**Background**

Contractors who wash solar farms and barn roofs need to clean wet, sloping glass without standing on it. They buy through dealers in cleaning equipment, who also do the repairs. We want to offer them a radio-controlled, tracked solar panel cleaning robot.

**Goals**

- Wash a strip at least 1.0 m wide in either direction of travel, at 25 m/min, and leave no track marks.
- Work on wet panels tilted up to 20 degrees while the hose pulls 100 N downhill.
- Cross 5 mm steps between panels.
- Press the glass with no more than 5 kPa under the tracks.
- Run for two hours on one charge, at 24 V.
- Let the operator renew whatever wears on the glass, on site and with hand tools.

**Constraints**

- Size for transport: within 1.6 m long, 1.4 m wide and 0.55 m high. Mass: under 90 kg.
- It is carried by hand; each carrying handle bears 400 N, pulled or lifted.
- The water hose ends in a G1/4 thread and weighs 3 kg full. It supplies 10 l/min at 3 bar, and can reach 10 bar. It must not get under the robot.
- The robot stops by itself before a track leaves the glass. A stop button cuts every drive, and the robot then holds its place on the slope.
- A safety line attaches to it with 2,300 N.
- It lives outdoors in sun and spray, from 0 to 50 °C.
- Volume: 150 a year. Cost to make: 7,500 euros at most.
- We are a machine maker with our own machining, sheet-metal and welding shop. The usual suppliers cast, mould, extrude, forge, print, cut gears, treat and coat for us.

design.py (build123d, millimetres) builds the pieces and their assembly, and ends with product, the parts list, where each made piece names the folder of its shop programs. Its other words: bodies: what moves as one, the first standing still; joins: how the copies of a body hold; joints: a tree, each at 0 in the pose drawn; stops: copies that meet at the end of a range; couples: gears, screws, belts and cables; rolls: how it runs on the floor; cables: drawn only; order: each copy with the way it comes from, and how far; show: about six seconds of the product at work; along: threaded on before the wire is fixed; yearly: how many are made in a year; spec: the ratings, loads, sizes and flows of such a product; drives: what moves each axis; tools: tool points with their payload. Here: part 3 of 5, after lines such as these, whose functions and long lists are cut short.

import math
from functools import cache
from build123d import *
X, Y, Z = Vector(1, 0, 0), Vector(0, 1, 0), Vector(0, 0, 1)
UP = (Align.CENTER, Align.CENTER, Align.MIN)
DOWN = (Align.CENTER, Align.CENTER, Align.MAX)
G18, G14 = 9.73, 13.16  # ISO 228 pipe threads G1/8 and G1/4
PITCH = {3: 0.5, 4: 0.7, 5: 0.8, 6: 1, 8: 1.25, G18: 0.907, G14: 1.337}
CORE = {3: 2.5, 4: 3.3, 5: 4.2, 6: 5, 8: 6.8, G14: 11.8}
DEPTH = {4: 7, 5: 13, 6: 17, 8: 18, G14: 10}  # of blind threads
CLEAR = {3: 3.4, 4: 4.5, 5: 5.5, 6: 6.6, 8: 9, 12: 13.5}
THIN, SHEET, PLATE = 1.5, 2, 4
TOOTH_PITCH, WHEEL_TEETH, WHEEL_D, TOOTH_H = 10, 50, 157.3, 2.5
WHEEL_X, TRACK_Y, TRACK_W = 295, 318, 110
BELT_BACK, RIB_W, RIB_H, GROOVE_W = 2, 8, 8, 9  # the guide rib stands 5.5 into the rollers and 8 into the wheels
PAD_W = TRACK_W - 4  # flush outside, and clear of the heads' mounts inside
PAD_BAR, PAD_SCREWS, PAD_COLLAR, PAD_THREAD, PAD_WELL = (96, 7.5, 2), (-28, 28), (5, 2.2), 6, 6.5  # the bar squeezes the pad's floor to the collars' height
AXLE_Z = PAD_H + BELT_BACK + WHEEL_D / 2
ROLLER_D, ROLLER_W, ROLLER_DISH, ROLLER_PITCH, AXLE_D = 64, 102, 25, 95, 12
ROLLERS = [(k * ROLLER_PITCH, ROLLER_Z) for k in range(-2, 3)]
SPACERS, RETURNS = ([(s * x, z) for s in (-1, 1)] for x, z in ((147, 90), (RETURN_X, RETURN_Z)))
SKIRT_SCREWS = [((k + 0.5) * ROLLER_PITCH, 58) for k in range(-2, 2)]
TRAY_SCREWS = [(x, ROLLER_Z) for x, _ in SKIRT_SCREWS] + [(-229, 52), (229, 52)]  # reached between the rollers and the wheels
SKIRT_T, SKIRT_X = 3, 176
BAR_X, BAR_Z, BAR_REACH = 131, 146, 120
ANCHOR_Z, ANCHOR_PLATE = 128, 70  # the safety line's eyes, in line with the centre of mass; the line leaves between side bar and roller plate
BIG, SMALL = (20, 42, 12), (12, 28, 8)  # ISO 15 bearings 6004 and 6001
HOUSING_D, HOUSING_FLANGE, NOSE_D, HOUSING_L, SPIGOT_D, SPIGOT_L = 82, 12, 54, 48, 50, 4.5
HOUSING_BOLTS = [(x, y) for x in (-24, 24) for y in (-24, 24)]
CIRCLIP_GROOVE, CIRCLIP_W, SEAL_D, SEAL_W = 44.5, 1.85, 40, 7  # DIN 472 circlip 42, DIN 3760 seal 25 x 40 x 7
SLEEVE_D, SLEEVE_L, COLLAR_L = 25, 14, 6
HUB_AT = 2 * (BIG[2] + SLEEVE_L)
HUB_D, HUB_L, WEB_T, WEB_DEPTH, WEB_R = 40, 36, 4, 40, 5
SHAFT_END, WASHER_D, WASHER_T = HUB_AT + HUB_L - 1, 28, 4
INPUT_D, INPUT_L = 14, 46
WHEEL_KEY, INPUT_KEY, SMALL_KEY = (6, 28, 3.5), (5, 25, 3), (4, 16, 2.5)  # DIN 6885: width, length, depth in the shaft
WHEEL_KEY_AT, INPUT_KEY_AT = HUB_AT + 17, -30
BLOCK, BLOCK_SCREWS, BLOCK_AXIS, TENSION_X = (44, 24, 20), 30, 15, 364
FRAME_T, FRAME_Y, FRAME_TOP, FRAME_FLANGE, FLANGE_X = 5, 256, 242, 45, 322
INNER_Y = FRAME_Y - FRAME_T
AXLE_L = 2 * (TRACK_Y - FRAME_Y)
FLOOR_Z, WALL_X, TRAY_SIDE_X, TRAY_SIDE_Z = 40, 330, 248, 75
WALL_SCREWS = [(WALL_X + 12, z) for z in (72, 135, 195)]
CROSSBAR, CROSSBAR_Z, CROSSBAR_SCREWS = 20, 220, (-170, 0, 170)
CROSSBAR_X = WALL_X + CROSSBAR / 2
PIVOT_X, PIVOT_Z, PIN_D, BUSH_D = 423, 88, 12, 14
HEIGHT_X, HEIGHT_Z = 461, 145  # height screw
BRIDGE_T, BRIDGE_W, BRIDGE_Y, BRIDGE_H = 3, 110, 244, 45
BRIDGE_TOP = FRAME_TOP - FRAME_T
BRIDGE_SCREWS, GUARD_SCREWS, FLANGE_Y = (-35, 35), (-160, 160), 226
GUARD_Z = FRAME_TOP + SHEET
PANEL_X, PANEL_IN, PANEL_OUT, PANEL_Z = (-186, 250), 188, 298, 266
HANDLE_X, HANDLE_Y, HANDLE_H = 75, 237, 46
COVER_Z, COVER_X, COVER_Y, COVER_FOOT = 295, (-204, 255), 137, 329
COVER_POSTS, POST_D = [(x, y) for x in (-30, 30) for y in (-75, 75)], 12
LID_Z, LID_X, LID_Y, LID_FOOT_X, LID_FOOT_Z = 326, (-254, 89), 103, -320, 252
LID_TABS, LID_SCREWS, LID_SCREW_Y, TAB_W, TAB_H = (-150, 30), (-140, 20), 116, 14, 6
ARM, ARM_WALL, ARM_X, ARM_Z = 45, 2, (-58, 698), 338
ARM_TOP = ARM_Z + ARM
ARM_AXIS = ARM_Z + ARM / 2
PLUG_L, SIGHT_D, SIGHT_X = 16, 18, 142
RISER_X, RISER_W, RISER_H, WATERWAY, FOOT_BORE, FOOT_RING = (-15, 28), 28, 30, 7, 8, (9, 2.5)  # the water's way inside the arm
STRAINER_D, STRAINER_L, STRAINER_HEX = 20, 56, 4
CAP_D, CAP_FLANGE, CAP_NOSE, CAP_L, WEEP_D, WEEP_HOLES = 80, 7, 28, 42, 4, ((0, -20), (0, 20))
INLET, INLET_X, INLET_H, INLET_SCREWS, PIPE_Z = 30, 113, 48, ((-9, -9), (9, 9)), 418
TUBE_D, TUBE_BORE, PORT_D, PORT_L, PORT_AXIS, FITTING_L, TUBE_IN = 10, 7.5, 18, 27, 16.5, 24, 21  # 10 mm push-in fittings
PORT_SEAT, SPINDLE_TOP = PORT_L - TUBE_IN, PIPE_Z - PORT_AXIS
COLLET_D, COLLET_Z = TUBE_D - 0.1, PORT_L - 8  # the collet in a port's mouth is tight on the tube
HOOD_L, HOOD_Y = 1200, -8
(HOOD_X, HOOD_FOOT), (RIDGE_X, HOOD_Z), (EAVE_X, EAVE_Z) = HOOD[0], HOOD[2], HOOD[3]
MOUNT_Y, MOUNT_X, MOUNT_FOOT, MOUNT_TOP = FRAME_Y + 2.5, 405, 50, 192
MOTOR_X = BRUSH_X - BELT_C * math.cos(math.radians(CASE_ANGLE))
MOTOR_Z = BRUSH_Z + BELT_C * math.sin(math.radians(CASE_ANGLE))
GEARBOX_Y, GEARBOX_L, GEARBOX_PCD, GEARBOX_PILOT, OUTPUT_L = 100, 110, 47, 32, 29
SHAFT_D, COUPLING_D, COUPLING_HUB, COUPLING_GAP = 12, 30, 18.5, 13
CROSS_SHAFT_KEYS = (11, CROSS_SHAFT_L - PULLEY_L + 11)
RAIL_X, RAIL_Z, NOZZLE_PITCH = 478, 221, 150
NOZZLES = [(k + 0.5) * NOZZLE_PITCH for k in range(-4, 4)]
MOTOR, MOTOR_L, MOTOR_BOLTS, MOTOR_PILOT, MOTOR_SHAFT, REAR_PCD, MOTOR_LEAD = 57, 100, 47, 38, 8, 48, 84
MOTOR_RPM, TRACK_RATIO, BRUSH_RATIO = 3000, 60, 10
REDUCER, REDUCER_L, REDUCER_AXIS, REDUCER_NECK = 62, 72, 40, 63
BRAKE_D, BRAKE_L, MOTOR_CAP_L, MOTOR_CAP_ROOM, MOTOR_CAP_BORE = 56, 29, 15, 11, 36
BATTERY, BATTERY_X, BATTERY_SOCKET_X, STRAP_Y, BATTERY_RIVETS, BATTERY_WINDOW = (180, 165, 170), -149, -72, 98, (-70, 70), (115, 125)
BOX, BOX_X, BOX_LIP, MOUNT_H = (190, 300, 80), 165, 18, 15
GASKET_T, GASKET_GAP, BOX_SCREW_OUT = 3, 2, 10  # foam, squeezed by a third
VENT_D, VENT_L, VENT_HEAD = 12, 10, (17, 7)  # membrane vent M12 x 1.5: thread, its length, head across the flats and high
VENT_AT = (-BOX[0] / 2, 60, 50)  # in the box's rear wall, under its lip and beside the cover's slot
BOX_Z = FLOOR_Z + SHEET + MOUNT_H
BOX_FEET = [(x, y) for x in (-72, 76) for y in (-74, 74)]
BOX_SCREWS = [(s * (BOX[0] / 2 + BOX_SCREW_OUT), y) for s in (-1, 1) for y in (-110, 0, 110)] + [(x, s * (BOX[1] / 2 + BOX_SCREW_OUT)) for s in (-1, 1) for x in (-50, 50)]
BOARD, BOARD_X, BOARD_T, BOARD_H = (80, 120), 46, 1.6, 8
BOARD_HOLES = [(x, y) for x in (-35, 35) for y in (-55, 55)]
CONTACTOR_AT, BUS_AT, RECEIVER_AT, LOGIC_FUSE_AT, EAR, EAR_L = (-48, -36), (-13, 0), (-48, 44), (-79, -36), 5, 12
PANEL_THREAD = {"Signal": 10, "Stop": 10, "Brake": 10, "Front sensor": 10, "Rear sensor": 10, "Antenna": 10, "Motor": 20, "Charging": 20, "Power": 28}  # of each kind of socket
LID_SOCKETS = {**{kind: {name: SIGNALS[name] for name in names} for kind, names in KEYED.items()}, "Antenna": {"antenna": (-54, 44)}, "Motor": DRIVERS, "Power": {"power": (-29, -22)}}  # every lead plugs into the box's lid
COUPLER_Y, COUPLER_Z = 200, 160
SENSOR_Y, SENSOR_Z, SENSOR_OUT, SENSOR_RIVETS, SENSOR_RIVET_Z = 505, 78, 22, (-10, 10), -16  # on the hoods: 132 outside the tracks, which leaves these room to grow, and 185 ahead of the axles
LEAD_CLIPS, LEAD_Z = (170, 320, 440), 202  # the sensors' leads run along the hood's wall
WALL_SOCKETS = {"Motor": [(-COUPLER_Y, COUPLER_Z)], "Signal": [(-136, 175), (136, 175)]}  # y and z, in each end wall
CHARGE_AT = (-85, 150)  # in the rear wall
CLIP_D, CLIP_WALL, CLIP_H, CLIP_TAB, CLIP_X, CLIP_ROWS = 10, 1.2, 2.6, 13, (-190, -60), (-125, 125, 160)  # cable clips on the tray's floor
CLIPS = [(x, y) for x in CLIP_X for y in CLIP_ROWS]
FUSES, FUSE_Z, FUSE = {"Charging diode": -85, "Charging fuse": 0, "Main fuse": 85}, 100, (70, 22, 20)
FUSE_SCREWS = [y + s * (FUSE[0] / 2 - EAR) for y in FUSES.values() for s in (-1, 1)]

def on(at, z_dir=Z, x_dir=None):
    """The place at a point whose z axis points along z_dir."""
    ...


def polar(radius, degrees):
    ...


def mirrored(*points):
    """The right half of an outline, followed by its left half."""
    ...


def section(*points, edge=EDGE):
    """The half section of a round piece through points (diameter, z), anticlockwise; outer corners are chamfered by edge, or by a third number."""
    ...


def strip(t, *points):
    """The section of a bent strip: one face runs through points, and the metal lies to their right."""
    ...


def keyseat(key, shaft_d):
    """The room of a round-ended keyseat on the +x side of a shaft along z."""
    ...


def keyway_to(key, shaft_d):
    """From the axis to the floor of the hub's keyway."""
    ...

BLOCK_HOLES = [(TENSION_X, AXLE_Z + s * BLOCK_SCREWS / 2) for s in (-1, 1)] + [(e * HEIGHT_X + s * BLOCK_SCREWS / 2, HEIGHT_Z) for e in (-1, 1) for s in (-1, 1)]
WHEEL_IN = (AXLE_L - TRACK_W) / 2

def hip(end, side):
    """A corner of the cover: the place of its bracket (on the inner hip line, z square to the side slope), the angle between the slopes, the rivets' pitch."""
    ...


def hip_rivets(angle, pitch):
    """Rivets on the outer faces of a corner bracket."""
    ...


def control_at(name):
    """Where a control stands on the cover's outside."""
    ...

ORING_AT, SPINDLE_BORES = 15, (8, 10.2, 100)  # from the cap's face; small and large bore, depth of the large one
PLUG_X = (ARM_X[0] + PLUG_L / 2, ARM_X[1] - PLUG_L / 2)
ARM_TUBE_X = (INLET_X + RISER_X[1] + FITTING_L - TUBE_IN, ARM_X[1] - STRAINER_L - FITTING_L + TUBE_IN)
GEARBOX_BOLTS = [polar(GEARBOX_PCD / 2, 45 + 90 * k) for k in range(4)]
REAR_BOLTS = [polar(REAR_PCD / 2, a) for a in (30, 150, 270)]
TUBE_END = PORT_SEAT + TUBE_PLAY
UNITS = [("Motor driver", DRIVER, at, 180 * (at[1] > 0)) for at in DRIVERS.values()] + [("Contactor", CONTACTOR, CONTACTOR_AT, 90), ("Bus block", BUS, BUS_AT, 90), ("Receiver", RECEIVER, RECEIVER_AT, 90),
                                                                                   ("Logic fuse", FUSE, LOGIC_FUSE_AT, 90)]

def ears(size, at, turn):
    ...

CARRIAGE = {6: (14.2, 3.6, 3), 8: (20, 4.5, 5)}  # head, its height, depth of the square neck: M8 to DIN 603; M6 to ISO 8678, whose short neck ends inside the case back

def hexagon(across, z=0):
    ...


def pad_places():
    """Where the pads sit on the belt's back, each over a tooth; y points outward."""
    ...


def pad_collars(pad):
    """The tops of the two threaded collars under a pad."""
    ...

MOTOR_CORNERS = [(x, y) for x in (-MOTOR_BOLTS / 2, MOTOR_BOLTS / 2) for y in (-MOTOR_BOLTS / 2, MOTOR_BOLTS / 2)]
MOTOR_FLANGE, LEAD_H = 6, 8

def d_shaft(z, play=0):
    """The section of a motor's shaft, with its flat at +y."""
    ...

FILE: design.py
@cache
def make_motor_rotor():
    with BuildPart() as rotor:
        revolve(section((0, -MOTOR_L - 12), (MOTOR_SHAFT, -MOTOR_L - 12), (MOTOR_SHAFT, 14.1 - MOTOR_L), (28, 14.1 - MOTOR_L), (28, -14.1), (MOTOR_SHAFT, -14.1), (MOTOR_SHAFT, 20), (0, 20), edge=0), Axis.Z)
        with Locations((0, MOTOR_SHAFT - 1, 3), (0, MOTOR_SHAFT - 1, -MOTOR_L - 20)):  # a flat on each end
            Box(MOTOR_SHAFT, MOTOR_SHAFT, 20, align=UP, mode=Mode.SUBTRACT)
    return rotor.part


@cache
def make_brake_body():
    """Coil, springs and armature in a closed cup; its sealed face on the motor is z = 0."""
    with BuildPart() as brake:
        revolve(section((41, 0, 0), (BRAKE_D, 0), (BRAKE_D, BRAKE_L), (0, BRAKE_L), (0, BRAKE_L - 3), (15, BRAKE_L - 3), (15, 5.1, 0), (41, 5.1)), Axis.Z)
        with Locations(*REAR_BOLTS):
            Hole(3.2 / 2)
    return brake.part


@cache
def make_brake_disc():
    with BuildPart() as disc:
        revolve(section((0, 0.1), (40, 0.1), (40, 5), (14, 5), (14, 10), (0, 10), edge=0), Axis.Z)
        extrude(d_shaft(0, 0.02), amount=10, mode=Mode.SUBTRACT)
    return disc.part


def motor_seat(depth):
    """The room in a gearbox for the motor's pilot, its screws and the input shaft; the motor's face is z = 0."""
    with BuildPart() as room:
        revolve(section((0, 0), (MOTOR_PILOT + 0.1, 0), (MOTOR_PILOT + 0.1, 2.5), (16.2, 2.5), (16.2, 24.9), (20.2, 24.9), (20.2, depth), (0, depth), edge=0), Axis.Z)
        with Locations(*MOTOR_CORNERS):
            Cylinder(4 / 2, 8, align=UP)
    return room.part


def input_shaft(length):
    with BuildPart() as shaft:
        revolve(section((0, 3), (16, 3), (16, 25), (20, 25), (20, length), (0, length), edge=0), Axis.Z)
        extrude(d_shaft(3, 0.02), amount=18, mode=Mode.SUBTRACT)
    return shaft.part


REDUCER_MOTOR = on((REDUCER_NECK, 0, REDUCER_AXIS), -X, -Z)
SLEEVE_OD = 30


@cache
def make_reducer_case():
    """The face on the side plate is z = 0; the motor sits at +x."""
    with BuildPart() as case:
        with BuildSketch():
            RectangleRounded(REDUCER, REDUCER, 5)
        extrude(amount=REDUCER_L)
        with Locations(REDUCER_MOTOR):
            Cylinder(27, REDUCER_NECK - REDUCER / 2, align=UP)
            Box(MOTOR, MOTOR, 10, align=UP)
            add(motor_seat(REDUCER_NECK), mode=Mode.SUBTRACT)
        revolve(section((0, 0), (27, 0), (27, 7.9), (SLEEVE_OD + 0.2, 7.9), (SLEEVE_OD + 0.2, REDUCER_L - 7.9), (0, REDUCER_L - 7.9), edge=0), Axis.Z, mode=Mode.SUBTRACT)
        with Locations(*HOUSING_BOLTS):
            Hole(CLEAR[6] / 2)
    return case.part


@cache
def make_reducer_input():
    return input_shaft(REDUCER_NECK - SLEEVE_OD / 2 - 0.5)


@cache
def make_reducer_output():
    with BuildPart() as sleeve:
        revolve(section((INPUT_D, 3), (26.8, 3, 0), (26.8, 8), (SLEEVE_OD, 8, 0), (SLEEVE_OD, REDUCER_L - 8, 0), (INPUT_D, REDUCER_L - 8, 0)), Axis.Z)
        Box(keyway_to(INPUT_KEY, INPUT_D), INPUT_KEY[0], REDUCER_L, align=(Align.MIN, Align.CENTER, Align.MIN), mode=Mode.SUBTRACT)
    return sleeve.part


@cache
def make_gearbox_case():
    """The motor's face is z = 0, the output's face z = GEARBOX_L."""
    with BuildPart() as case:
        with BuildSketch():
            Rectangle(MOTOR, MOTOR)
        extrude(amount=10)
        with BuildSketch() as body:
            Rectangle(MOTOR - 2, MOTOR - 2)
            chamfer(body.vertices(), 8)
        extrude(amount=GEARBOX_L)
        Cylinder(GEARBOX_PILOT / 2, GEARBOX_L + 3, align=UP)
        add(motor_seat(50), mode=Mode.SUBTRACT)
        revolve(section((0, 50), (40.2, 50), (40.2, 70.1), (SHAFT_D + 0.1, 70.1), (SHAFT_D + 0.1, GEARBOX_L + 3), (0, GEARBOX_L + 3), edge=0), Axis.Z, mode=Mode.SUBTRACT)
        with Locations(*[(x, y, GEARBOX_L) for x, y in GEARBOX_BOLTS]):
            Hole(4 / 2, 10)
    return case.part


@cache
def make_gearbox_input():
    return input_shaft(49.9)


@cache
def make_gearbox_output():
    with BuildPart() as shaft:
        revolve(section((0, 50.1), (40, 50.1, 0), (40, 70, 0), (SHAFT_D, 70), (SHAFT_D, GEARBOX_L + OUTPUT_L), (0, GEARBOX_L + OUTPUT_L)), Axis.Z)
        with Locations((0, 0, GEARBOX_L + OUTPUT_L - CROSS_SHAFT_KEYS[0])):
            add(keyseat(SMALL_KEY, SHAFT_D), mode=Mode.SUBTRACT)
    return shaft.part


# ---------------------------------------------------------------- bought: water

STEM = {G18: (9, 14), G14: (7, 17)}  # thread length, hexagon


def push_in(*ports, stem=None, high=PORT_AXIS):
    """Push-in ports that meet high above the origin, on a threaded stem whose shoulder is z = 0."""
    with BuildPart() as fitting:
        if stem:
            extrude(hexagon(STEM[stem][1]), amount=5.5)
            revolve(section((0, -STEM[stem][0]), (stem, -STEM[stem][0]), (stem, 0), (13, 0, 0), (13, high, 0), (0, high)), Axis.Z)
        with Locations(*[on(Z * high, way) for way in ports]):
            add(port_body())
        if len(ports) == 1:
            with Locations(Z * high):
                Box(14, 14, 14)
        with Locations(*[on(Z * high, way) for way in ports]):
            add(port_bore(), mode=Mode.SUBTRACT)
        if stem:
            with Locations(Z * (high + 2)):
                Cylinder(WATERWAY / 2 - 0.5, high + 12, align=DOWN, mode=Mode.SUBTRACT)
    return fitting.part


@cache
def port_body():
    with BuildPart() as port:
        revolve(section((0, 0), (15, 0, 0), (15, 7), (PORT_D, 9), (PORT_D, PORT_L - 3), (13, PORT_L - 3), (13, PORT_L - 1.5), (16, PORT_L - 1.5, 0), (16, PORT_L), (0, PORT_L)), Axis.Z)
    return port.part


@cache
def port_bore():
    with BuildPart() as bore:
        revolve(section((0, 0), (WATERWAY, 0), (WATERWAY, PORT_SEAT), (TUBE_D, PORT_SEAT), (TUBE_D, COLLET_Z), (COLLET_D, COLLET_Z), (COLLET_D, PORT_L), (0, PORT_L), edge=0), Axis.Z)
    return bore.part


@cache
def make_rail_tee():
    return push_in(X, -X, stem=G18, high=HOOD_X - RAIL_X)


@cache
def make_rail_elbow():
    return push_in(X, stem=G18, high=HOOD_X - RAIL_X)


@cache
def make_feed_tee():
    return push_in(X, -X, Z, high=0)


@cache
def make_valve_tee():
    return push_in(X, -X, stem=G14)


@cache
def make_swivel_elbow():
    return push_in(X, stem=G14)


def g14_stem(*outer):
    """A fitting on a G1/4 stem, with a hexagon and the given outline above it."""
    with BuildPart() as fitting:
        revolve(section((0, -STEM[G14][0]), (G14, -STEM[G14][0]), (G14, 0), *outer), Axis.Z)
        extrude(hexagon(STEM[G14][1]), amount=5.5)
    return fitting.part


@cache
def make_straight_fitting():
    with BuildPart() as fitting:
        add(g14_stem((16.8, 0, 0), (16.8, FITTING_L - 3), (14, FITTING_L - 3), (14, FITTING_L), (0, FITTING_L)))
        Hole(WATERWAY / 2)
        with Locations((0, 0, FITTING_L)):
            Hole(TUBE_D / 2, TUBE_IN)
    return fitting.part


INLET_L = 84


@cache
def make_lance_coupling():
    """Drawn shut: a plug opens its valve."""
    with BuildPart() as coupling:
        add(g14_stem((16, 0, 0), (16, 30), (22, 30), (22, 48), (19, 48), (19, 52), (23, 52), (23, 72, 1.5), (18, 72), (18, INLET_L), (0, INLET_L)))
        with Locations((0, 0, INLET_L / 2)):
            Cylinder(WATERWAY / 2, INLET_L, align=DOWN, mode=Mode.SUBTRACT)
        with Locations((0, 0, INLET_L)):
            Hole(6, 24)
    return coupling.part


@cache
def make_relief_valve():
    """It opens above 10 bar; its setting screw points to +y."""
    with BuildPart() as valve:
        add(g14_stem((16, 0, 0), (16, 52), (0, 52)))
        with Locations(on((0, 0, 64), Y)):
            add(valve_bonnet())
        with Locations((0, 0, -8)):
            Cylinder(WATERWAY / 2, 66, align=UP, mode=Mode.SUBTRACT)
    return valve.part


@cache
def valve_bonnet():
    with BuildPart() as bonnet:
        revolve(section((0, -14), (32, -14, 3), (32, 12, 3), (18, 12), (18, 20, 2), (7, 20), (7, 40), (11, 40), (11, 45), (0, 45)), Axis.Z)
    return bonnet.part


VALVE_L = 45


@cache
def make_solenoid_valve():
    """Drawn open; the coil stands out at -x."""
    with BuildPart() as valve:
        add(g14_stem((16, 0, 0), (16, 8), (0, 8)))
        with Locations((0, 0, 7)):
            Box(24, 24, VALVE_L - 7, align=UP)
        with Locations((-12, 0, 25)):
            Box(32, 28, 28, align=(Align.MAX, Align.CENTER, Align.CENTER))
        Hole(WATERWAY / 2)
        with Locations((0, 0, VALVE_L)):
            Hole(G14 / 2, 9)
    return valve.part


NOZZLE_HEX, NOZZLE_THREAD, NOZZLE_L, TIP_FLANGE, TIP_D, NOZZLE_BORE = 10, 12, 17, 1.5, 8, 4


@cache
def make_nozzle():
    """The body: it screws onto a rail fitting, and clamps that to the hood at whatever angle it comes tight."""
    with BuildPart() as body:
        extrude(hexagon(14), amount=NOZZLE_HEX)
        revolve(section((0, NOZZLE_HEX), (NOZZLE_THREAD, NOZZLE_HEX, 0), (NOZZLE_THREAD, NOZZLE_L), (0, NOZZLE_L)), Axis.Z)
        Cylinder(G18 / 2, STEM[G18][0], align=UP, mode=Mode.SUBTRACT)
        Hole(NOZZLE_BORE / 2)
    return body.part


@cache
def make_nozzle_tip():
    """Sprays 45 degrees toward -y. It is turned to its aim, and then the cap clamps its flange."""
    with BuildPart() as tip:
        revolve(section((NOZZLE_BORE, 0, 0), (10.5, 0, 0), (10.5, TIP_FLANGE, 0), (TIP_D, TIP_FLANGE), (TIP_D, 10, 2), (0, 10), (0, 6), (NOZZLE_BORE, 6)), Axis.Z)
        with Locations(on((0, 0, 5), (0, -1, 1))):
            Cylinder(0.6, 10, align=UP, mode=Mode.SUBTRACT)
    return tip.part


@cache
def make_nozzle_cap():
    """Its shoulder is z = 0."""
    with BuildPart() as cap:
        extrude(hexagon(15, -7.5), amount=9.5)
        Cylinder(NOZZLE_THREAD / 2, 7.5, align=DOWN, mode=Mode.SUBTRACT)
        Hole(TIP_D / 2 + 0.1)
    return cap.part

@cache
def make_strainer():
    """A bulkhead fitting with an ISO 228 G1/4 port at each end; the supply hose screws into it at +z. Its mesh basket, which draws out through that port, is left off"""
    with BuildPart() as strainer:
        revolve(section((0, -STRAINER_L), (18, -STRAINER_L), (18, -30), (STRAINER_D, -30), (STRAINER_D, 0, 0), (0, 0)), Axis.Z)
        extrude(hexagon(24), amount=STRAINER_HEX)
        Hole(CORE[G14] / 2)
        with Locations(on((0, 0, STRAINER_HEX)), on((0, 0, -STRAINER_L), -Z)):
            Cylinder(G14 / 2, DEPTH[G14], align=DOWN, mode=Mode.SUBTRACT)
    return strainer.part


BULKHEAD = (-22, 44)


@cache
def make_water_coupling():
    """A bulkhead quick coupling with its insert; a tube pushes into each end."""
    with BuildPart() as coupling:
        revolve(section((0, BULKHEAD[0]), (16, BULKHEAD[0]), (16, 0), (21, 0, 0), (21, 26), (15, 26), (15, 30), (PORT_D, 30), (PORT_D, BULKHEAD[1]), (0, BULKHEAD[1])), Axis.Z)
        extrude(hexagon(22), amount=5)
        Hole(WATERWAY / 2)
        with Locations(on((0, 0, BULKHEAD[1])), on((0, 0, BULKHEAD[0]), -Z)):
            Cylinder(TUBE_D / 2, TUBE_IN, align=DOWN, mode=Mode.SUBTRACT)
    return coupling.part


# ---------------------------------------------------------------- bought: electrics

def panel_part(thread, behind, *front):
    """A part that goes through a panel at z = 0 on a threaded bush."""
    with BuildPart() as part:
        revolve(section((0, -behind), (thread, -behind), (thread, 0), *front), Axis.Z)
    return part.part


@cache
def make_cable_clip():
    """A P-clip, drawn closed: the cable runs along y, and the lower leg lies on z = 0."""
    width, end = 10, CLIP_TAB + 5
    loop, bend = (CLIP_D + CLIP_WALL) / 2, 1 + CLIP_WALL / 2
    middle, upper = loop + CLIP_WALL / 2, CLIP_H - CLIP_WALL / 2
    fall = math.degrees(math.asin((middle - upper - bend) / (loop + bend)))
    knee = polar(loop + bend, fall)[0]
    with BuildPart() as clip:
        with BuildLine(Plane.XZ) as path:
            Line((end, CLIP_WALL / 2), (0, CLIP_WALL / 2))
            CenterArc((0, middle), loop, -90, -270 - fall)
            CenterArc((knee, upper + bend), bend, 180 - fall, 90 + fall)
            Line((knee, upper), (end, upper))
        with BuildSketch(Plane(origin=(end, 0, CLIP_WALL / 2), x_dir=Y, z_dir=-X)):
            Rectangle(width, CLIP_WALL)
        sweep(path=path.line)
        with Locations((CLIP_TAB, 0)):
            Cylinder(4.4 / 2, 10, mode=Mode.SUBTRACT)
        fillet(clip.edges().filter_by(Axis.Z).group_by(Axis.X)[-1], 0.4 * width)
    return clip.part


SOCKET_BACK, PLUG_END, STOP_BACK, SWITCH, SWITCH_BACK, STOP_THREAD = 22, 54, 47, 46, 44, 13
SIGNAL_BACK, SIGNAL_END, ELBOW = 12, 39.5, (40, 30)  # M8 socket and plug; where an angled plug's leads leave it


def socket_front(d):
    return (d + 6, 0), (d + 6, 3), (d, 3), (d, 13), (0, 13)


@cache
def make_socket(d):
    return panel_part(d, SOCKET_BACK, *socket_front(d))


@cache
def make_plug():
    with BuildPart() as plug:
        revolve(section((20, 4), (26, 4), (26, 20), (21, 20), (21, 40), (13, PLUG_END), (0, PLUG_END), (0, 13), (20, 13)), Axis.Z)
    return plug.part


@cache
def make_socket_cap():
    with BuildPart() as cap:
        revolve(section((20, 4), (26, 4), (26, 16, 1.5), (0, 16), (0, 13), (20, 13)), Axis.Z)
    return cap.part


@cache
def make_power_plug():
    """Angled; its two leads leave at +x."""
    (reach, high), d = ELBOW, PANEL_THREAD["Power"]
    with BuildPart() as plug:
        revolve(section((d, 4), (d + 6, 4), (d + 6, 17), (d - 2, 17), (d - 2, high + 13, 4), (0, high + 13), (0, 13), (d, 13)), Axis.Z)
        with Locations(on((0, 0, high), X)):
            Cylinder(11, reach, align=UP)
    return plug.part


@cache
def make_signal_socket():
    """IEC 61076-2-104 M8."""
    return panel_part(PANEL_THREAD["Signal"], SIGNAL_BACK, (13, 0), (13, 3), (8, 3, 0), (8, -4), (0, -4))


@cache
def make_signal_plug():
    with BuildPart() as plug:
        revolve(section((0, -3.5), (8, -3.5), (8, 3), (10, 3), (10, 7.5), (12.5, 7.5), (12.5, 30), (9, SIGNAL_END), (0, SIGNAL_END)), Axis.Z)
    return plug.part


@cache
def make_stop_button():
    with BuildPart() as button:
        add(panel_part(22, STOP_THREAD, (29.5, 0), (29.5, 11), (20, 11), (20, 20), (40, 20), (40, 31), (30, 37), (0, 39)))
        Cylinder(10, STOP_BACK, align=DOWN)
    return button.part


@cache
def make_main_switch():
    """Its body lies on the panel's inner face, z = 0."""
    with BuildPart() as switch:
        Box(SWITCH, SWITCH, SWITCH_BACK, align=UP)
        Cylinder(11, 12, align=DOWN)
    return switch.part


@cache
def make_switch_knob():
    with BuildPart() as knob:
        revolve(section((22, 0), (40, 0), (40, 14, 2), (0, 14), (0, 11), (22, 11)), Axis.Z)
        with Locations((0, 0, 14)):
            Box(34, 9, 13, align=UP)
    return knob.part


@cache
def make_lamp():
    return panel_part(12, 20, (16, 0), (16, 3), (10, 8), (0, 9))


@cache
def make_antenna():
    return panel_part(12, 14, (20, 0), (20, 6), (13, 9), (10, 34, 0), (0, 36))


@cache
def make_vent_plug():
    """Passes air and keeps water out. Its membrane, its air slots and the O-ring under its head are left off"""
    across, high = VENT_HEAD
    with BuildPart() as vent:
        add(panel_part(VENT_D, VENT_L, (across - 1, 0, 0), (across - 1, high, 1), (0, high)))
        extrude(hexagon(across), amount=high / 2)
    return vent.part


SENSOR_L = (24, 32)  # below and above its collar


@cache
def make_edge_sensor():
    with BuildPart() as sensor:
        add(panel_part(18, SENSOR_L[0], (18.1, 0, 0), (18.1, SENSOR_L[1] - 8), (10, SENSOR_L[1]), (0, SENSOR_L[1])))
        extrude(hexagon(24), amount=4)
    return sensor.part


@cache
def make_unit(size):
    """An electrical unit with an ear at each end, and a row of terminals along its +y edge."""
    with BuildPart() as unit:
        with BuildSketch():
            RectangleRounded(size[0], size[1], 3)
        extrude(amount=3)
        with BuildSketch():
            RectangleRounded(size[0] - 2 * EAR_L, size[1], 2)
        extrude(amount=size[2])
        with Locations((-size[0] / 2 + EAR, 0), (size[0] / 2 - EAR, 0)):
            Hole(CLEAR[4] / 2)
        with Locations((0, size[1] / 2 - 5, size[2])), GridLocations(7.5, 0, int((size[0] - 2 * EAR_L) / 7.5) - 1, 1):
            Hole(2, 2)
    return unit.part


@cache
def make_battery():
    with BuildPart() as battery:
        with BuildSketch():
            RectangleRounded(*BATTERY[:2], 6)
        extrude(amount=BATTERY[2])
        with Locations((BATTERY_SOCKET_X, 0, BATTERY[2])):  # a keyed socket with sunk contacts
            add(panel_part(PANEL_THREAD["Power"], 1, *socket_front(PANEL_THREAD["Power"])))
        for x in (-45, 45):  # two grips to lift it by
            with BuildSketch(Plane.YZ.offset(x)), Locations((0, BATTERY[2])):
                RectangleRounded(100, 52, 12)
                RectangleRounded(88, 40, 6, mode=Mode.SUBTRACT)
            extrude(amount=8, both=True)
        with Locations(*[(k, 0) for k in BATTERY_RIVETS]):  # hollows in its foot
            Cylinder(8, 2.5, align=UP, mode=Mode.SUBTRACT)
    return battery.part


@cache
def make_battery_strap():
    """Two halves, each screwed to the floor, z = 0; a cam buckle draws them tight over the battery."""
    top, side = SHEET + BATTERY[2], BATTERY[1] / 2
    with BuildPart() as strap:
        extrude(Plane.YZ * strip(THIN, *mirrored((STRAP_Y + 12, 0), (side + 5, 0), (side + 2.1, top))), amount=25 / 2, both=True)
        with Locations((0, 0, top + THIN)):
            Box(31, 40, 10, align=UP)
        with Locations((0, -STRAP_Y), (0, STRAP_Y)):
            Hole(CLEAR[6] / 2)
    return strap.part


@cache
def make_rubber_mount():
    with BuildPart() as mount:
        Cylinder(7.5, MOUNT_H, align=UP)
        with Locations(on((0, 0, 0), -Z), on((0, 0, MOUNT_H))):
            Hole(4 / 2, 5)
    return mount.part


# ---------------------------------------------------------------- where each copy sits, and the order in which they go together

PLACES, BODIES, JOINS = {}, {"chassis": []}, []
JOINTS, COUPLES, STOPS, DRIVES = [], [], [], []
FLIP = Rot(0, 180, 0)


def xyz(vector):
    return [round(v, 4) for v in vector]


def heading(place, way=Z):
    return (place * Pos(way)).position - place.position


def put(piece, place, body="chassis"):
    """Adds a copy, and gives its name."""
    PLACES.setdefault(piece, []).append(place)
    copy = f"{piece}-{len(PLACES[piece])}"
    BODIES.setdefault(body, []).append(copy)
    return copy


def step(copies, place, travel, way=Z):
    """The copies come in from way, as place sees it."""
    return {"put": copies, "from": xyz(heading(place, way)), "travel": travel}


def fit(piece, *places, body="chassis", travel=40, way=Z):
    """Adds copies that go in at one step."""
    return step([put(piece, place, body) for place in places], places[0], travel, way)


def first(a_step):
    return a_step["put"][0]


def last(piece):
    return f"{piece}-{len(PLACES[piece])}"


def group(name, steps, place, travel, way=Z):
    """What is built on the bench, and then goes in as one."""
    return [{"group": name, "steps": [{"put": steps[0]["put"]}, *steps[1:]]}, step(["@" + name], place, travel, way)]


def led_in(name, steps, *path):
    """A group whose way in, from its place outward, has several straight moves."""
    return [group(name, steps, Pos(), 0)[0], {"put": ["@" + name], "path": [xyz(move) for move in path]}]


def joined(a_step, to, how):
    JOINS.extend([copy, to, how] for copy in a_step["put"])
    return a_step


def locked(a_step, to):
    """Threads that go in with thread locker."""
    return joined(a_step, to, "glue")


def hinge(name, parent, place, **more):
    JOINTS.append({"name": name, "type": "hinge", "on": parent, "moves": name, "at": xyz(place.position), "axis": xyz(heading(place)), **more})


def bearing(size, place, inner, outer, way=Z, seat=None):
    """Both rings of a ball bearing, each on its body; the outer one is pressed into seat."""
    name = {BIG: "Bearing 6004", SMALL: "Bearing 6001"}[size]
    rings = [put(name + " inner", place, inner), put(name + " outer", place, outer)]
    if seat:
        JOINS.append([rings[1], seat, "press"])
    return step(rings, place, 60, way)


def key(size, shaft, z, shaft_d, body):
    return fit(f"Key {size[0]}x{size[1]}", shaft * Pos(shaft_d / 2 - size[2], 0, z), body=body, travel=5, way=X)


def clinch(d, sheet, *places, body="chassis", travel=6):
    return joined(fit(f"Clinch nut M{d}", *places, body=body, travel=travel), sheet, "press")


def bearing_unit(at, shaft, body, housing="Bearing housing"):
    """A housing with its bearings and seal, and the shaft that runs in it."""
    return [fit(housing, at),
            bearing(BIG, at * Pos(0, 0, BIG[2] + SLEEVE_L), body, "chassis", -Z, last(housing)),
            fit("Shaft sleeve", at * Pos(0, 0, BIG[2]), body=body, way=-Z),
            bearing(BIG, at, body, "chassis", -Z, last(housing)),
            joined(fit("Circlip", at * Pos(0, 0, -1.75), way=-Z, travel=10), last(housing), "snap"),
            joined(fit("Lip seal", at * Pos(0, 0, HOUSING_L - SEAL_W), travel=12), last(housing), "press"),
            fit(shaft, at, body=body, way=-Z, travel=200),
            fit("Shaft sleeve", at * Pos(0, 0, HUB_AT - SLEEVE_L), body=body, travel=150)]


def through(piece, nut, t, *places):
    """Parts that go through a panel of thickness t, and their nuts behind it."""
    return [fit(piece, *places, travel=STOP_BACK + 3), fit(nut, *[at * Pos(0, 0, -t) * FLIP for at in places], travel=STOP_BACK + 3)]


def sockets(kind, *places):
    return through(kind + " socket", f"Socket nut M{PANEL_THREAD[kind]}", SHEET, *places)


def axle_unit(at, shaft, body, housing):
    steps = bearing_unit(at, shaft, body, housing) + [key(WHEEL_KEY, at, WHEEL_KEY_AT, BIG[0], body)]
    if shaft == "Drive shaft":
        steps.append(key(INPUT_KEY, at, INPUT_KEY_AT, INPUT_D, body))
    hinge(body, "chassis", at)
    return group(body + " unit", steps, at, 60)


def wheels_and_belt(name, belt, axles):
    """Both wheels are laid into the loose belt, over its guide rib, and all three slide onto the shafts together."""
    each = lambda piece, spot: step([put(piece, at * spot, body) for body, (at, _) in axles.items()], belt, 40)
    bench = [each("Track wheel", Pos(0, 0, WHEEL_IN)), {"put": [put("Track belt", belt)], "in_place": "wound"}]
    end = HUB_AT + HUB_L + WASHER_T
    steps = group(name + " wheels", bench, belt, 90) + [each("End washer", Pos(0, 0, end - WASHER_T)), each("Spring washer M6", Pos(0, 0, end))]
    return steps + [locked(fit("Cap screw M6x20", at * Pos(0, 0, end + 0.5), body=body), shaft) for body, (at, shaft) in axles.items()], bench[0]["put"]


def pads(belt):
    """Each pad drops over two collars, a bar slides into its middle cell, and two screws with a DIN 267-28 locking patch go in through the tread."""
    facing = {}
    for pad in pad_places():
        facing.setdefault(tuple(xyz(heading(pad, Y))), []).append(belt * pad)
    steps = [fit("Track pad", *row, way=Y, travel=10) for row in facing.values()]
    steps.append(fit("Pad bar", *[pad * on((0, PAD_COLLAR[1], 0), Y, Z) for row in facing.values() for pad in row], way=X, travel=PAD_W))
    return steps + [fit("Button screw M3x6", *[collar * Pos(0, 0, PAD_BAR[2]) for pad in row for collar in pad_collars(pad)]) for row in facing.values()]


def motor(at, body, rotor):
    """A motor on the face of a gearbox."""
    return [step([put("Motor stator", at, body), put("Motor rotor", at, rotor)], at, 30, -Z),
            fit("Cap screw M4x12", *[at * Pos(x, y, -MOTOR_FLANGE) * FLIP for x, y in MOTOR_CORNERS], body=body, travel=110)]


def track_motor_at(side):
    return side * on((-WHEEL_X, -INNER_Y, AXLE_Z), Y, X) * REDUCER_MOTOR


def track(name, side):
    """One track unit, built on its side plate and screwed to the tray; side turns it from the near side to its place."""
    outer = lambda x, z, out=0: side * on((x, -FRAME_Y - out, z), -Y, Z)
    inner = lambda x, z, deep=0: side * on((x, deep - INNER_Y, z), Y, X)
    drive, idler, rotor = name + " track", name + " idler", name + " rotor"
    axles = {drive: outer(-WHEEL_X, AXLE_Z), idler: outer(WHEEL_X, AXLE_Z)}
    steps = side_frame(name, side) + [fit("Plate spacer", *[outer(x, z) for x, z in SPACERS]), fit("Side bar", side * on((0, -FRAME_Y, BAR_Z), -Y, X)),
                                      fit("Cap screw M6x16", *[inner(x, z) for x, z in SPACERS + [(-BAR_X, BAR_Z), (BAR_X, BAR_Z)]])]
    steps += [fit("Anchor eye", side * on((0, -FRAME_Y, ANCHOR_Z), -Y, X)), fit("Anchor plate", inner(0, ANCHOR_Z)),
              fit("Washer M12", inner(0, ANCHOR_Z, FRAME_T)), fit("Lock nut M12", inner(0, ANCHOR_Z, FRAME_T + 2.5))]

    # Drive: the reducer's four long screws also hold the bearing housing.
    steps += axle_unit(axles[drive], "Drive shaft", drive, "Bearing housing")
    case, at = inner(-WHEEL_X, AXLE_Z), track_motor_at(side)
    rear = at * Pos(0, 0, -MOTOR_L) * FLIP
    steps += group(name + " gearmotor", [
        {"put": [put("Reducer case", case), put("Reducer input", at, rotor), put("Reducer output", case * Rot(0, 0, -90), drive)]},
        *motor(at, "chassis", rotor),
        step([put("Brake body", rear), put("Brake disc", rear, rotor)], rear, 20),
        fit("Cap screw M3x35", *[rear * Pos(x, y, BRAKE_L) for x, y in REAR_BOLTS])], case, 50)
    steps.append(fit("Cap screw M6x90", *[case * Pos(x, y, REDUCER_L) for x, y in HOUSING_BOLTS], travel=95))
    hinge(rotor, "chassis", at)
    COUPLES.append({"follows": rotor, "drive": drive, "ratio": TRACK_RATIO, "between": [last("Reducer input"), last("Reducer output")], "unit": True})
    # 0.48 N m at the motor, 60:1, 75% through the bevel and planetary stages
    DRIVES.append({"joint": drive, "by": [last("Motor stator"), last("Motor rotor")], "rated": 20, "peak": 40, "speed": 6 * MOTOR_RPM / TRACK_RATIO, "brake": True})

    # Idler: the tension screw pulls it out, and four screws clamp it; all five are worked from outside. It is listed as clamped, without its 5 mm of slide
    # Set to 600 N on the axle at 20 C, the belt keeps 250 N or more at 0 C, and reaches 1.1 kN at 50 C: a sixth of a degree of toe more, and half the outer bearing's static rating.
    steps += axle_unit(axles[idler], "Idler shaft", idler, "Idler housing")
    steps += [fit("Tension slider", inner(WHEEL_X, AXLE_Z)), fit("Cap screw M6x25", *[axles[idler] * Pos(x, y, HOUSING_FLANGE) for x, y in HOUSING_BOLTS])]
    belt = side * on((-WHEEL_X, -TRACK_Y, AXLE_Z), -Y, X)
    more, (drive_wheel, idler_wheel) = wheels_and_belt(name, belt, {drive: (axles[drive], last("Drive shaft")), idler: (axles[idler], last("Idler shaft"))})
    steps += more
    COUPLES.append({"follows": idler, "drive": drive, "between": [idler_wheel, drive_wheel], "belt": last("Track belt")})

    # The rollers go in over the belt's guide rib, and drop onto it.
    for k, (x, z) in enumerate(ROLLERS, 1):
        at, body, seat = outer(x, z, AXLE_L / 2), f"{name} roller {k}", ROLLER_W / 2 - ROLLER_DISH - SMALL[2]
        bench = [fit("Road roller", at, body=body), bearing(SMALL, at * FLIP * Pos(0, 0, seat), "chassis", body, seat=last("Road roller")),
                 fit("Axle sleeve", at * Pos(0, 0, -seat), travel=80), bearing(SMALL, at * Pos(0, 0, seat), "chassis", body, seat=last("Road roller"))]
        bench += [fit("Roller axle", outer(x, z), travel=130)] + [fit("Axle sleeve", end * Pos(0, 0, seat + SMALL[2]), travel=50) for end in (at, at * FLIP)]
        steps += led_in(body, bench, Z * (RIB_H - TOOTH_H + 1), heading(at) * (AXLE_L + 10))
        hinge(body, "chassis", at)
        COUPLES.append({"follows": body, "drive": drive, "between": [last("Road roller"), drive_wheel], "belt": last("Track belt")})
    for k, (x, z) in enumerate(RETURNS, 1):  # these go in under the rib, and rise to the top run
        at, body = outer(x, z, AXLE_L / 2), f"{name} return roller {k}"
        steps += led_in(body, [fit("Plate spacer", outer(x, z)), fit("Return roller", at, body=body, travel=130)], -Z * (RIB_H - TOOTH_H + 1), heading(at) * (AXLE_L + 10))
        hinge(body, "chassis", at)
        COUPLES.append({"follows": body, "drive": drive, "between": [last("Return roller"), drive_wheel], "belt": last("Track belt")})
    steps += [fit("Cap screw M6x16", *[inner(x, z) for x, z in ROLLERS + RETURNS]), *pads(belt)]

    face = side * on((0, -FRAME_Y - AXLE_L, 0), -Y, X)
    bolts, tension = ROLLERS + SPACERS + RETURNS, side * on((TENSION_X + BLOCK[2] / 2, BLOCK_AXIS - INNER_Y, AXLE_Z), X)
    return group(name + " track unit", steps, face, 120) + [
        fit("Cap screw M5x10", *[outer(x, z) for x, z in TRAY_SCREWS], travel=140),
        fit("Cap screw M8x20", *[outer(e * CROSSBAR_X, CROSSBAR_Z) for e in (-1, 1)]),
        fit("Cap screw M5x10", *[inner(x, z, SHEET) for x, z in mirrored(*WALL_SCREWS)], travel=15),
        fit("Spring washer M6", tension, travel=10), fit("Cap screw M6x130", tension * Pos(0, 0, 0.5), travel=135),
        *group(name + " roller plate", [fit("Roller plate", face), clinch(5, last("Roller plate"), *[face * Pos(x, z) * FLIP for x, z in SKIRT_SCREWS])], face, 40),
        fit("Cap screw M6x16", *[face * Pos(x, z, PLATE) for x, z in bolts if abs(x) > SKIRT_X]),
        fit("Skirt", face * Pos(0, 0, PLATE)),
        fit("Cap screw M6x20", *[face * Pos(x, z, PLATE + SKIRT_T) for x, z in bolts if abs(x) < SKIRT_X]),
        fit("Button screw M5x10", *[face * Pos(x, z, PLATE + SKIRT_T) for x, z in SKIRT_SCREWS])]


LOCK_NUT_H, HEIGHT_SCREWS, SIDE_PLATES = 6.8, {}, {}
HEIGHT_HEAD = MOUNT_TOP - PLATE - CARRIAGE[8][1] - HEIGHT_Z
LET_DOWN = round(-360 * (HEIGHT_HEAD - CARRIAGE[8][2] - BLOCK[2] / 2 - LOCK_NUT_H) / PITCH[8])  # until the screw's neck meets its lock nut; 3 turns give all of SINK


def side_frame(name, side):
    """A side plate with its pivot bushes, its tension block and a height screw for each head. A head that is offered low rides up the screws' domes; a spanner turns them by the neck."""
    at = side * on((0, -INNER_Y, 0), -Y, X)
    steps = [fit("Side plate", at)]
    plate = SIDE_PLATES[name] = last("Side plate")
    steps += [joined(fit("Pivot bush", *[at * Pos(e * PIVOT_X, PIVOT_Z, FRAME_T) for e in (-1, 1)], travel=10), plate, "press"),
              clinch(5, plate, *[at * Pos(x, z, FRAME_T) for x, z in mirrored(*WALL_SCREWS)]),
              fit("Tension block", side * on((TENSION_X, -INNER_Y, AXLE_Z), -X, Z), way=Y)]
    for k, e in enumerate((-1, 1), 1):
        block = side * Pos(e * HEIGHT_X, -INNER_Y, HEIGHT_Z)
        screw, body = block * Pos(0, BLOCK_AXIS, HEIGHT_HEAD), f"{name} height screw {k}"
        steps += group(f"{name} block {k}", [fit("Screw block", block), fit("Nut M8", block * Pos(0, BLOCK_AXIS, BLOCK[2] / 2)), fit("Height screw", screw, body=body, travel=60)], block, 30, Y)
        hinge(body, "chassis", screw, type="screw", pitch=PITCH[8], range=[LET_DOWN, 0], holds_by=[last("Nut M8"), last("Height screw")])
        HEIGHT_SCREWS[screw.position.X > 0, screw.position.Y > 0] = body
    return steps + [fit("Countersunk screw M5x16", *[at * Pos(x, z, FRAME_T) for x, z in BLOCK_HOLES])]


def guard(name, side, s):
    at = side * Pos(0, 0, FRAME_TOP)
    feet = [Pos(e * HANDLE_X, s * HANDLE_Y, 0) for e in (-1, 1)]
    steps = [fit("Guard", at),
             fit("Button screw M6x16", *[at * Pos(x, -FLANGE_Y, SHEET) for x in BRIDGE_SCREWS]),
             fit("Button screw M5x8", *[at * Pos(x, -FLANGE_Y, SHEET) for x in GUARD_SCREWS]),
             fit("Panel spacer", *[foot * Pos(0, 0, GUARD_Z) for foot in feet]),
             fit(f"{name.title()} panel", Pos(0, 0, PANEL_Z))]
    if s < 0:
        return steps + [fit("Guard handle", Pos(0, -HANDLE_Y, PANEL_Z)), fit("Cap screw M6x40", *[foot * Pos(0, 0, BRIDGE_TOP) * FLIP for foot in feet], travel=45)]
    return steps + [fit("Button screw M6x40", *[foot * Pos(0, 0, PANEL_Z) for foot in feet], travel=45), 
                    {"put": [put("Lock nut M6", foot * Pos(0, 0, BRIDGE_TOP) * FLIP) for foot in feet], "path": [[0, 0, -18], [0, -80, 0]]}]


VALVE_TOP = BRIDGE_TOP - BRIDGE_T - CAP_L
TEE_Z = VALVE_TOP - VALVE_L - PORT_AXIS


def bridge():
    at, under = Pos(0, 0, BRIDGE_TOP), Pos(0, 0, BRIDGE_TOP - BRIDGE_T) * FLIP
    steps = [fit("Bridge", at), clinch(6, "Bridge-1", *[under * Pos(x, s * FLANGE_Y) for x in BRIDGE_SCREWS for s in (-1, 1)]),
             fit("Cover post", *[at * Pos(x, y) for x, y in COVER_POSTS]), fit("Cap screw M5x12", *[under * Pos(x, y) for x, y in COVER_POSTS])]
    steps += group("swivel", bearing_unit(at, "Spindle", "hose arm"), at, 40)
    steps += group("swivel cap", [fit("Swivel cap", under), {"put": [put("Swivel O-ring", under * Pos(0, 0, ORING_AT))], "in_place": "opened"}], under, 40)
    steps += [fit("Cap screw M6x25", *[under * Pos(x, y, CAP_FLANGE) for x, y in HOUSING_BOLTS]),
              fit("Solenoid valve", on((0, 0, VALVE_TOP), -Z, X), travel=15), fit("Valve tee", on((0, 0, VALVE_TOP - VALVE_L), -Z, Y), travel=15)]
    hinge("hose arm", "chassis", at, holds_by="load")
    return group("bridge", steps, at, 40, Y)


def belly():
    """The tray with all that is fixed in its end walls."""
    floor = Pos(0, 0, FLOOR_Z)
    steps = [fit("Belly tray", floor), clinch(6, "Belly tray-1", *[Pos(BATTERY_X, s * STRAP_Y, FLOOR_Z) * FLIP for s in (-1, 1)]),
             fit("Battery tray", Pos(BATTERY_X, 0, FLOOR_Z + SHEET)), fit("Rivet 4x8", *[Pos(BATTERY_X + k, 0, FLOOR_Z + 2 * SHEET) for k in BATTERY_RIVETS]),
             clinch(4, "Belly tray-1", *[floor * Pos(x, y + CLIP_TAB) * FLIP for x, y in CLIPS]), fit("Cable clip", *[floor * on((x, y, SHEET), Z, Y) for x, y in CLIPS]),
             fit("Button screw M4x8", *[floor * Pos(x, y + CLIP_TAB, SHEET + CLIP_H) for x, y in CLIPS])]
    for end in ENDS.values():
        steps.append(clinch(5, "Belly tray-1", *[end * on((x, SHEET - INNER_Y, z), Y) for x, z in TRAY_SCREWS]))
        for kind, places in WALL_SOCKETS.items():
            steps += sockets(kind, *[end * on((WALL_X, y, z), X) for y, z in places])
        steps += through("Water coupling", "Thin nut M16", SHEET, end * on((WALL_X, COUPLER_Y, COUPLER_Z), X))
    charge, inside = on((-WALL_X, *CHARGE_AT), -X), lambda y: on((SHEET - WALL_X, y, FUSE_Z), X)
    return steps + [*sockets("Charging", charge), fit("Socket cap", charge, travel=15), clinch(4, "Belly tray-1", *[inside(y) * Pos(0, 0, -SHEET) * FLIP for y in FUSE_SCREWS]),
                    *[fit(piece, inside(y)) for piece, y in FUSES.items()], fit("Button screw M4x8", *[inside(y) * Pos(0, 0, 3) for y in FUSE_SCREWS])]


def crossbars():
    steps = []
    for end in ENDS.values():
        steps += [fit("Crossbar", end * Pos(CROSSBAR_X, 0, CROSSBAR_Z)), fit("Cap screw M5x12", *[end * on((WALL_X - SHEET, y, CROSSBAR_Z), -X) for y in CROSSBAR_SCREWS])]
    return steps


BOX_AT = Pos(BOX_X, 0, BOX_Z)
LID_TOP = BOX_AT * Pos(0, 0, BOX[2] + GASKET_GAP + SHEET)


def electrics():
    """The box is wired and closed on the bench."""
    at = BOX_AT
    holes = [p for _, *unit in UNITS for p in ears(*unit)]
    pressed = lambda piece, places, travel: joined(fit(piece, *places, way=-Z, travel=travel), "Box-1", "press")
    bench = [fit("Box", at), pressed("Stud M4x12", [at * Pos(x, y) for x, y in holes], 14), pressed("Stud M4x6", [at * Pos(x, y, SHEET) * FLIP for x, y in BOX_FEET], 8),
             pressed("Lid standoff", [at * Pos(x, y, BOX[2] - SHEET) for x, y in BOX_SCREWS], 6), pressed("Board standoff", [at * Pos(BOARD_X + x, y) for x, y in BOARD_HOLES], 12),
             fit("Rubber mount", *[at * Pos(x, y, -MOUNT_H) for x, y in BOX_FEET], way=-Z), *through("Vent plug", "Thin nut M12", SHEET, at * on(VENT_AT, -X))]
    for piece, _, (x, y), turn in UNITS:
        bench.append(fit(piece, at * Pos(x, y, SHEET) * Rot(0, 0, turn), travel=90))
    bench += [fit("Lock nut M4", *[at * Pos(x, y, SHEET + 3) for x, y in holes], travel=90),
              fit("Control board", at * Pos(BOARD_X, 0, BOARD_H), travel=90),
              fit("Cap screw M3x5", *[at * Pos(BOARD_X + x, y, BOARD_H + BOARD_T) for x, y in BOARD_HOLES], travel=90)]
    lid = [fit("Box lid", LID_TOP * Pos(0, 0, -SHEET))]
    for kind, places in LID_SOCKETS.items():
        lid += sockets(kind, *[LID_TOP * Pos(x, y) for x, y in places.values()])
    bench += [fit("Box gasket", at * Pos(0, 0, BOX[2])), *group("box lid", lid, at, 40),
              fit("Button screw M4x6", *[LID_TOP * Pos(x, y) for x, y in BOX_SCREWS])]
    return group("electronics box", bench, at, 200) + [fit("Button screw M4x6", *[Pos(BOX_X + x, y, FLOOR_Z) * FLIP for x, y in BOX_FEET], travel=10)]


def plugs():
    return [fit(kind + " plug", *[LID_TOP * Pos(x, y) * Rot(0, 0, 180) for x, y in places.values()], travel=160) for kind, places in LID_SOCKETS.items()]


BATTERY_TOP = FLOOR_Z + 2 * SHEET + BATTERY[2]


def battery():
    floor = Pos(BATTERY_X, 0, FLOOR_Z + SHEET)
    feet = [floor * Pos(0, s * STRAP_Y, THIN) for s in (-1, 1)]
    return [fit("Battery", floor * Pos(0, 0, SHEET), travel=220), fit("Battery strap", floor, travel=220), fit("Washer M6", *feet, travel=200),
            fit("Button screw M6x10", *[foot * Pos(0, 0, 1.6) for foot in feet], travel=200),
            fit("Power plug", Pos(BATTERY_X + BATTERY_SOCKET_X, 0, BATTERY_TOP) * Rot(0, 0, 180))]


def covers():
    bench = [fit("Cover", Pos(0, 0, COVER_Z - THIN)), clinch(5, "Cover-1", *[Pos(x, LID_SCREW_Y, COVER_Z - THIN) * FLIP for x in LID_SCREWS])]
    for end, piece in ((-1, "Rear corner"), (1, "Front corner")):
        for side in (-1, 1):
            place, angle, pitch = hip(end, side)
            rivets = [place * rivet * Pos(0, 0, THIN) for rivet in hip_rivets(angle, pitch)]
            bench += [step([put(piece, place)], Pos(), 60, -Z), fit("Rivet 4x6", *rivets[:2], travel=12), fit("Rivet 4x6", *rivets[2:], travel=12)]
    bench += through("Stop button", "Panel nut", THIN, control_at("stop")) + through("Lamp", "Thin nut M12", THIN, control_at("lamp")) + through("Antenna", "Thin nut M12", THIN, control_at("antenna"))
    bench += [fit("Main switch", control_at("switch") * Pos(0, 0, -THIN) * FLIP, travel=60), fit("Switch knob", control_at("switch"), travel=20)]
    return group("cover", bench, Pos(), 180) + [fit("Button screw M5x12", *[Pos(x, y, COVER_Z) for x, y in COVER_POSTS]), fit("Lid", Pos(0, 0, LID_Z - THIN), travel=160),
                                                fit("Thumb screw", *[Pos(x, LID_SCREW_Y, COVER_Z + THIN) for x in LID_SCREWS])]


def hose_arm():
    body, along = "hose arm", lambda x, way=X: on((x, 0, ARM_AXIS), way)
    feed = [fit("Riser", Pos(INLET_X, 0, ARM_TOP - ARM_WALL), body=body), fit("Straight fitting", along(INLET_X + RISER_X[1]), body=body),
            fit("Arm tube", along(ARM_TUBE_X[0]), body=body),
            *group("tip", [fit("Tip block", along(ARM_X[1]), body=body), fit("Strainer", along(ARM_X[1]), body=body, travel=60), fit("Thin nut M20", along(ARM_X[1] - PLUG_L, -X), body=body, travel=45),
                           fit("Straight fitting", along(ARM_X[1] - STRAINER_L, -X), body=body)], Pos(), 30, X)]
    bench = [fit("Arm", Pos(0, 0, ARM_AXIS), body=body), fit("Crush sleeve", Pos(0, 0, ARM_Z + ARM_WALL), body=body, way=-X, travel=90),
             fit("Arm plug", along(PLUG_X[0], -X), body=body, travel=20), *group("arm feed", feed, Pos(), ARM_X[1] - INLET_X + 20, X)]
    bench += [fit(screw, on((x, s * ARM / 2, ARM_AXIS), Y * s), body=body) for screw, x in zip(("Button screw M4x10", "Button screw M4x8"), PLUG_X) for s in (-1, 1)]
    port = lambda way, x_dir=None: on(Vector(INLET_X, 0, PIPE_Z) + way * (INLET / 2), way, x_dir)
    inlet = [fit("Inlet post", Pos(INLET_X, 0, ARM_TOP), body=body), fit("Straight fitting", port(-X), body=body),
             fit("Lance coupling", port(-Y), body=body), fit("Relief valve", port(Y, -X), body=body)]
    return [fit("Arm hub", Pos(0, 0, BRIDGE_TOP + HUB_AT), body=body, travel=120), *group("arm", bench, Pos(), 80),
            fit("Washer M20", Pos(0, 0, ARM_TOP), body=body), locked(fit("Thin nut M20", Pos(0, 0, ARM_TOP + 3), body=body), "Spindle-1"),
            fit("Swivel elbow", Pos(0, 0, SPINDLE_TOP), body=body), fit("Riser O-ring", Pos(INLET_X, 0, ARM_TOP - ARM_WALL / 2), body=body),
            fit("Arm pipe", on((PORT_SEAT, 0, PIPE_Z), X), body=body), *group("inlet", inlet, Pos(), 30, X),
            fit("Cap screw M5x40", *[Pos(INLET_X + x, y, ARM_TOP - ARM_WALL - RISER_H) * FLIP for x, y in INLET_SCREWS], body=body, travel=60)]

def spray_rail(end, body):
    """Nine fittings and the tubes between them, pushed together from one end."""
    wall = lambda y, way=Y: end * on((HOOD_X, HOOD_Y + y, RAIL_Z), -X, way)
    tube = lambda piece, y: fit(piece, end * on((RAIL_X, HOOD_Y + y + TUBE_END, RAIL_Z), Y), body=body, travel=25)
    steps = [fit("Rail elbow", wall(NOZZLES[0]), body=body)]
    for before, y in zip(NOZZLES, NOZZLES[1:]):
        if before < 0 < y:
            steps += [tube("Feed tube", before), fit("Feed tee", end * on((RAIL_X, HOOD_Y, RAIL_Z), -Z, Y), body=body, way=X, travel=25), tube("Feed tube", 0)]
        else:
            steps.append(tube("Spray tube", before))
        steps.append(fit("Rail tee", wall(y), body=body, way=X, travel=25) if y < NOZZLES[-1] else fit("Rail elbow", wall(y, -Y), body=body, way=-X, travel=25))
    JOINS.extend([first(a), first(b), "press"] for a, b in zip(steps, steps[1:]))  # push fits: the seal and the collet of each port grip the tube all round
    nozzles = lambda z: [end * on((HOOD_X + THIN + z, HOOD_Y + y, RAIL_Z), X, Y) for y in NOZZLES]
    return led_in(body + " rail", steps, heading(end, X * -9.5), Z * 60) + [
        fit(piece, *nozzles(z), body=body) for piece, z in (("Nozzle", 0), ("Nozzle tip", NOZZLE_L), ("Nozzle cap", NOZZLE_L + TIP_FLANGE))]


def edge_sensors(end, body):
    """Two on each hood, outside the tracks, and the clips for their leads."""
    shelves = [end * Pos(HOOD_X, s * SENSOR_Y, SENSOR_Z) * Rot(0, 0, 180) for s in (-1, 1)]
    clips = [end * on((HOOD_X, s * y, LEAD_Z), -X, Z) for s in (-1, 1) for y in LEAD_CLIPS]
    return [fit("Sensor bracket", *shelves, body=body, way=X),
            fit("Rivet 4x6", *[shelf * on((THIN, y, SENSOR_RIVET_Z), X) for shelf in shelves for y in SENSOR_RIVETS], body=body),
            fit("Edge sensor", *[shelf * Pos(SENSOR_OUT, 0) for shelf in shelves], body=body),
            fit("Sensor nut", *[shelf * Pos(SENSOR_OUT, 0, -THIN) * FLIP for shelf in shelves], body=body, travel=25),
            clinch(4, last("Hood"), *[clip * Pos(CLIP_TAB, 0, -THIN) * FLIP for clip in clips], body=body, travel=40), fit("Cable clip", *clips, body=body),
            fit("Button screw M4x8", *[clip * Pos(CLIP_TAB, 0, CLIP_H) for clip in clips], body=body)]


def brush_motor_at(end):
    return end * on((MOTOR_X, GEARBOX_Y - GEARBOX_L, MOTOR_Z), Y, X)
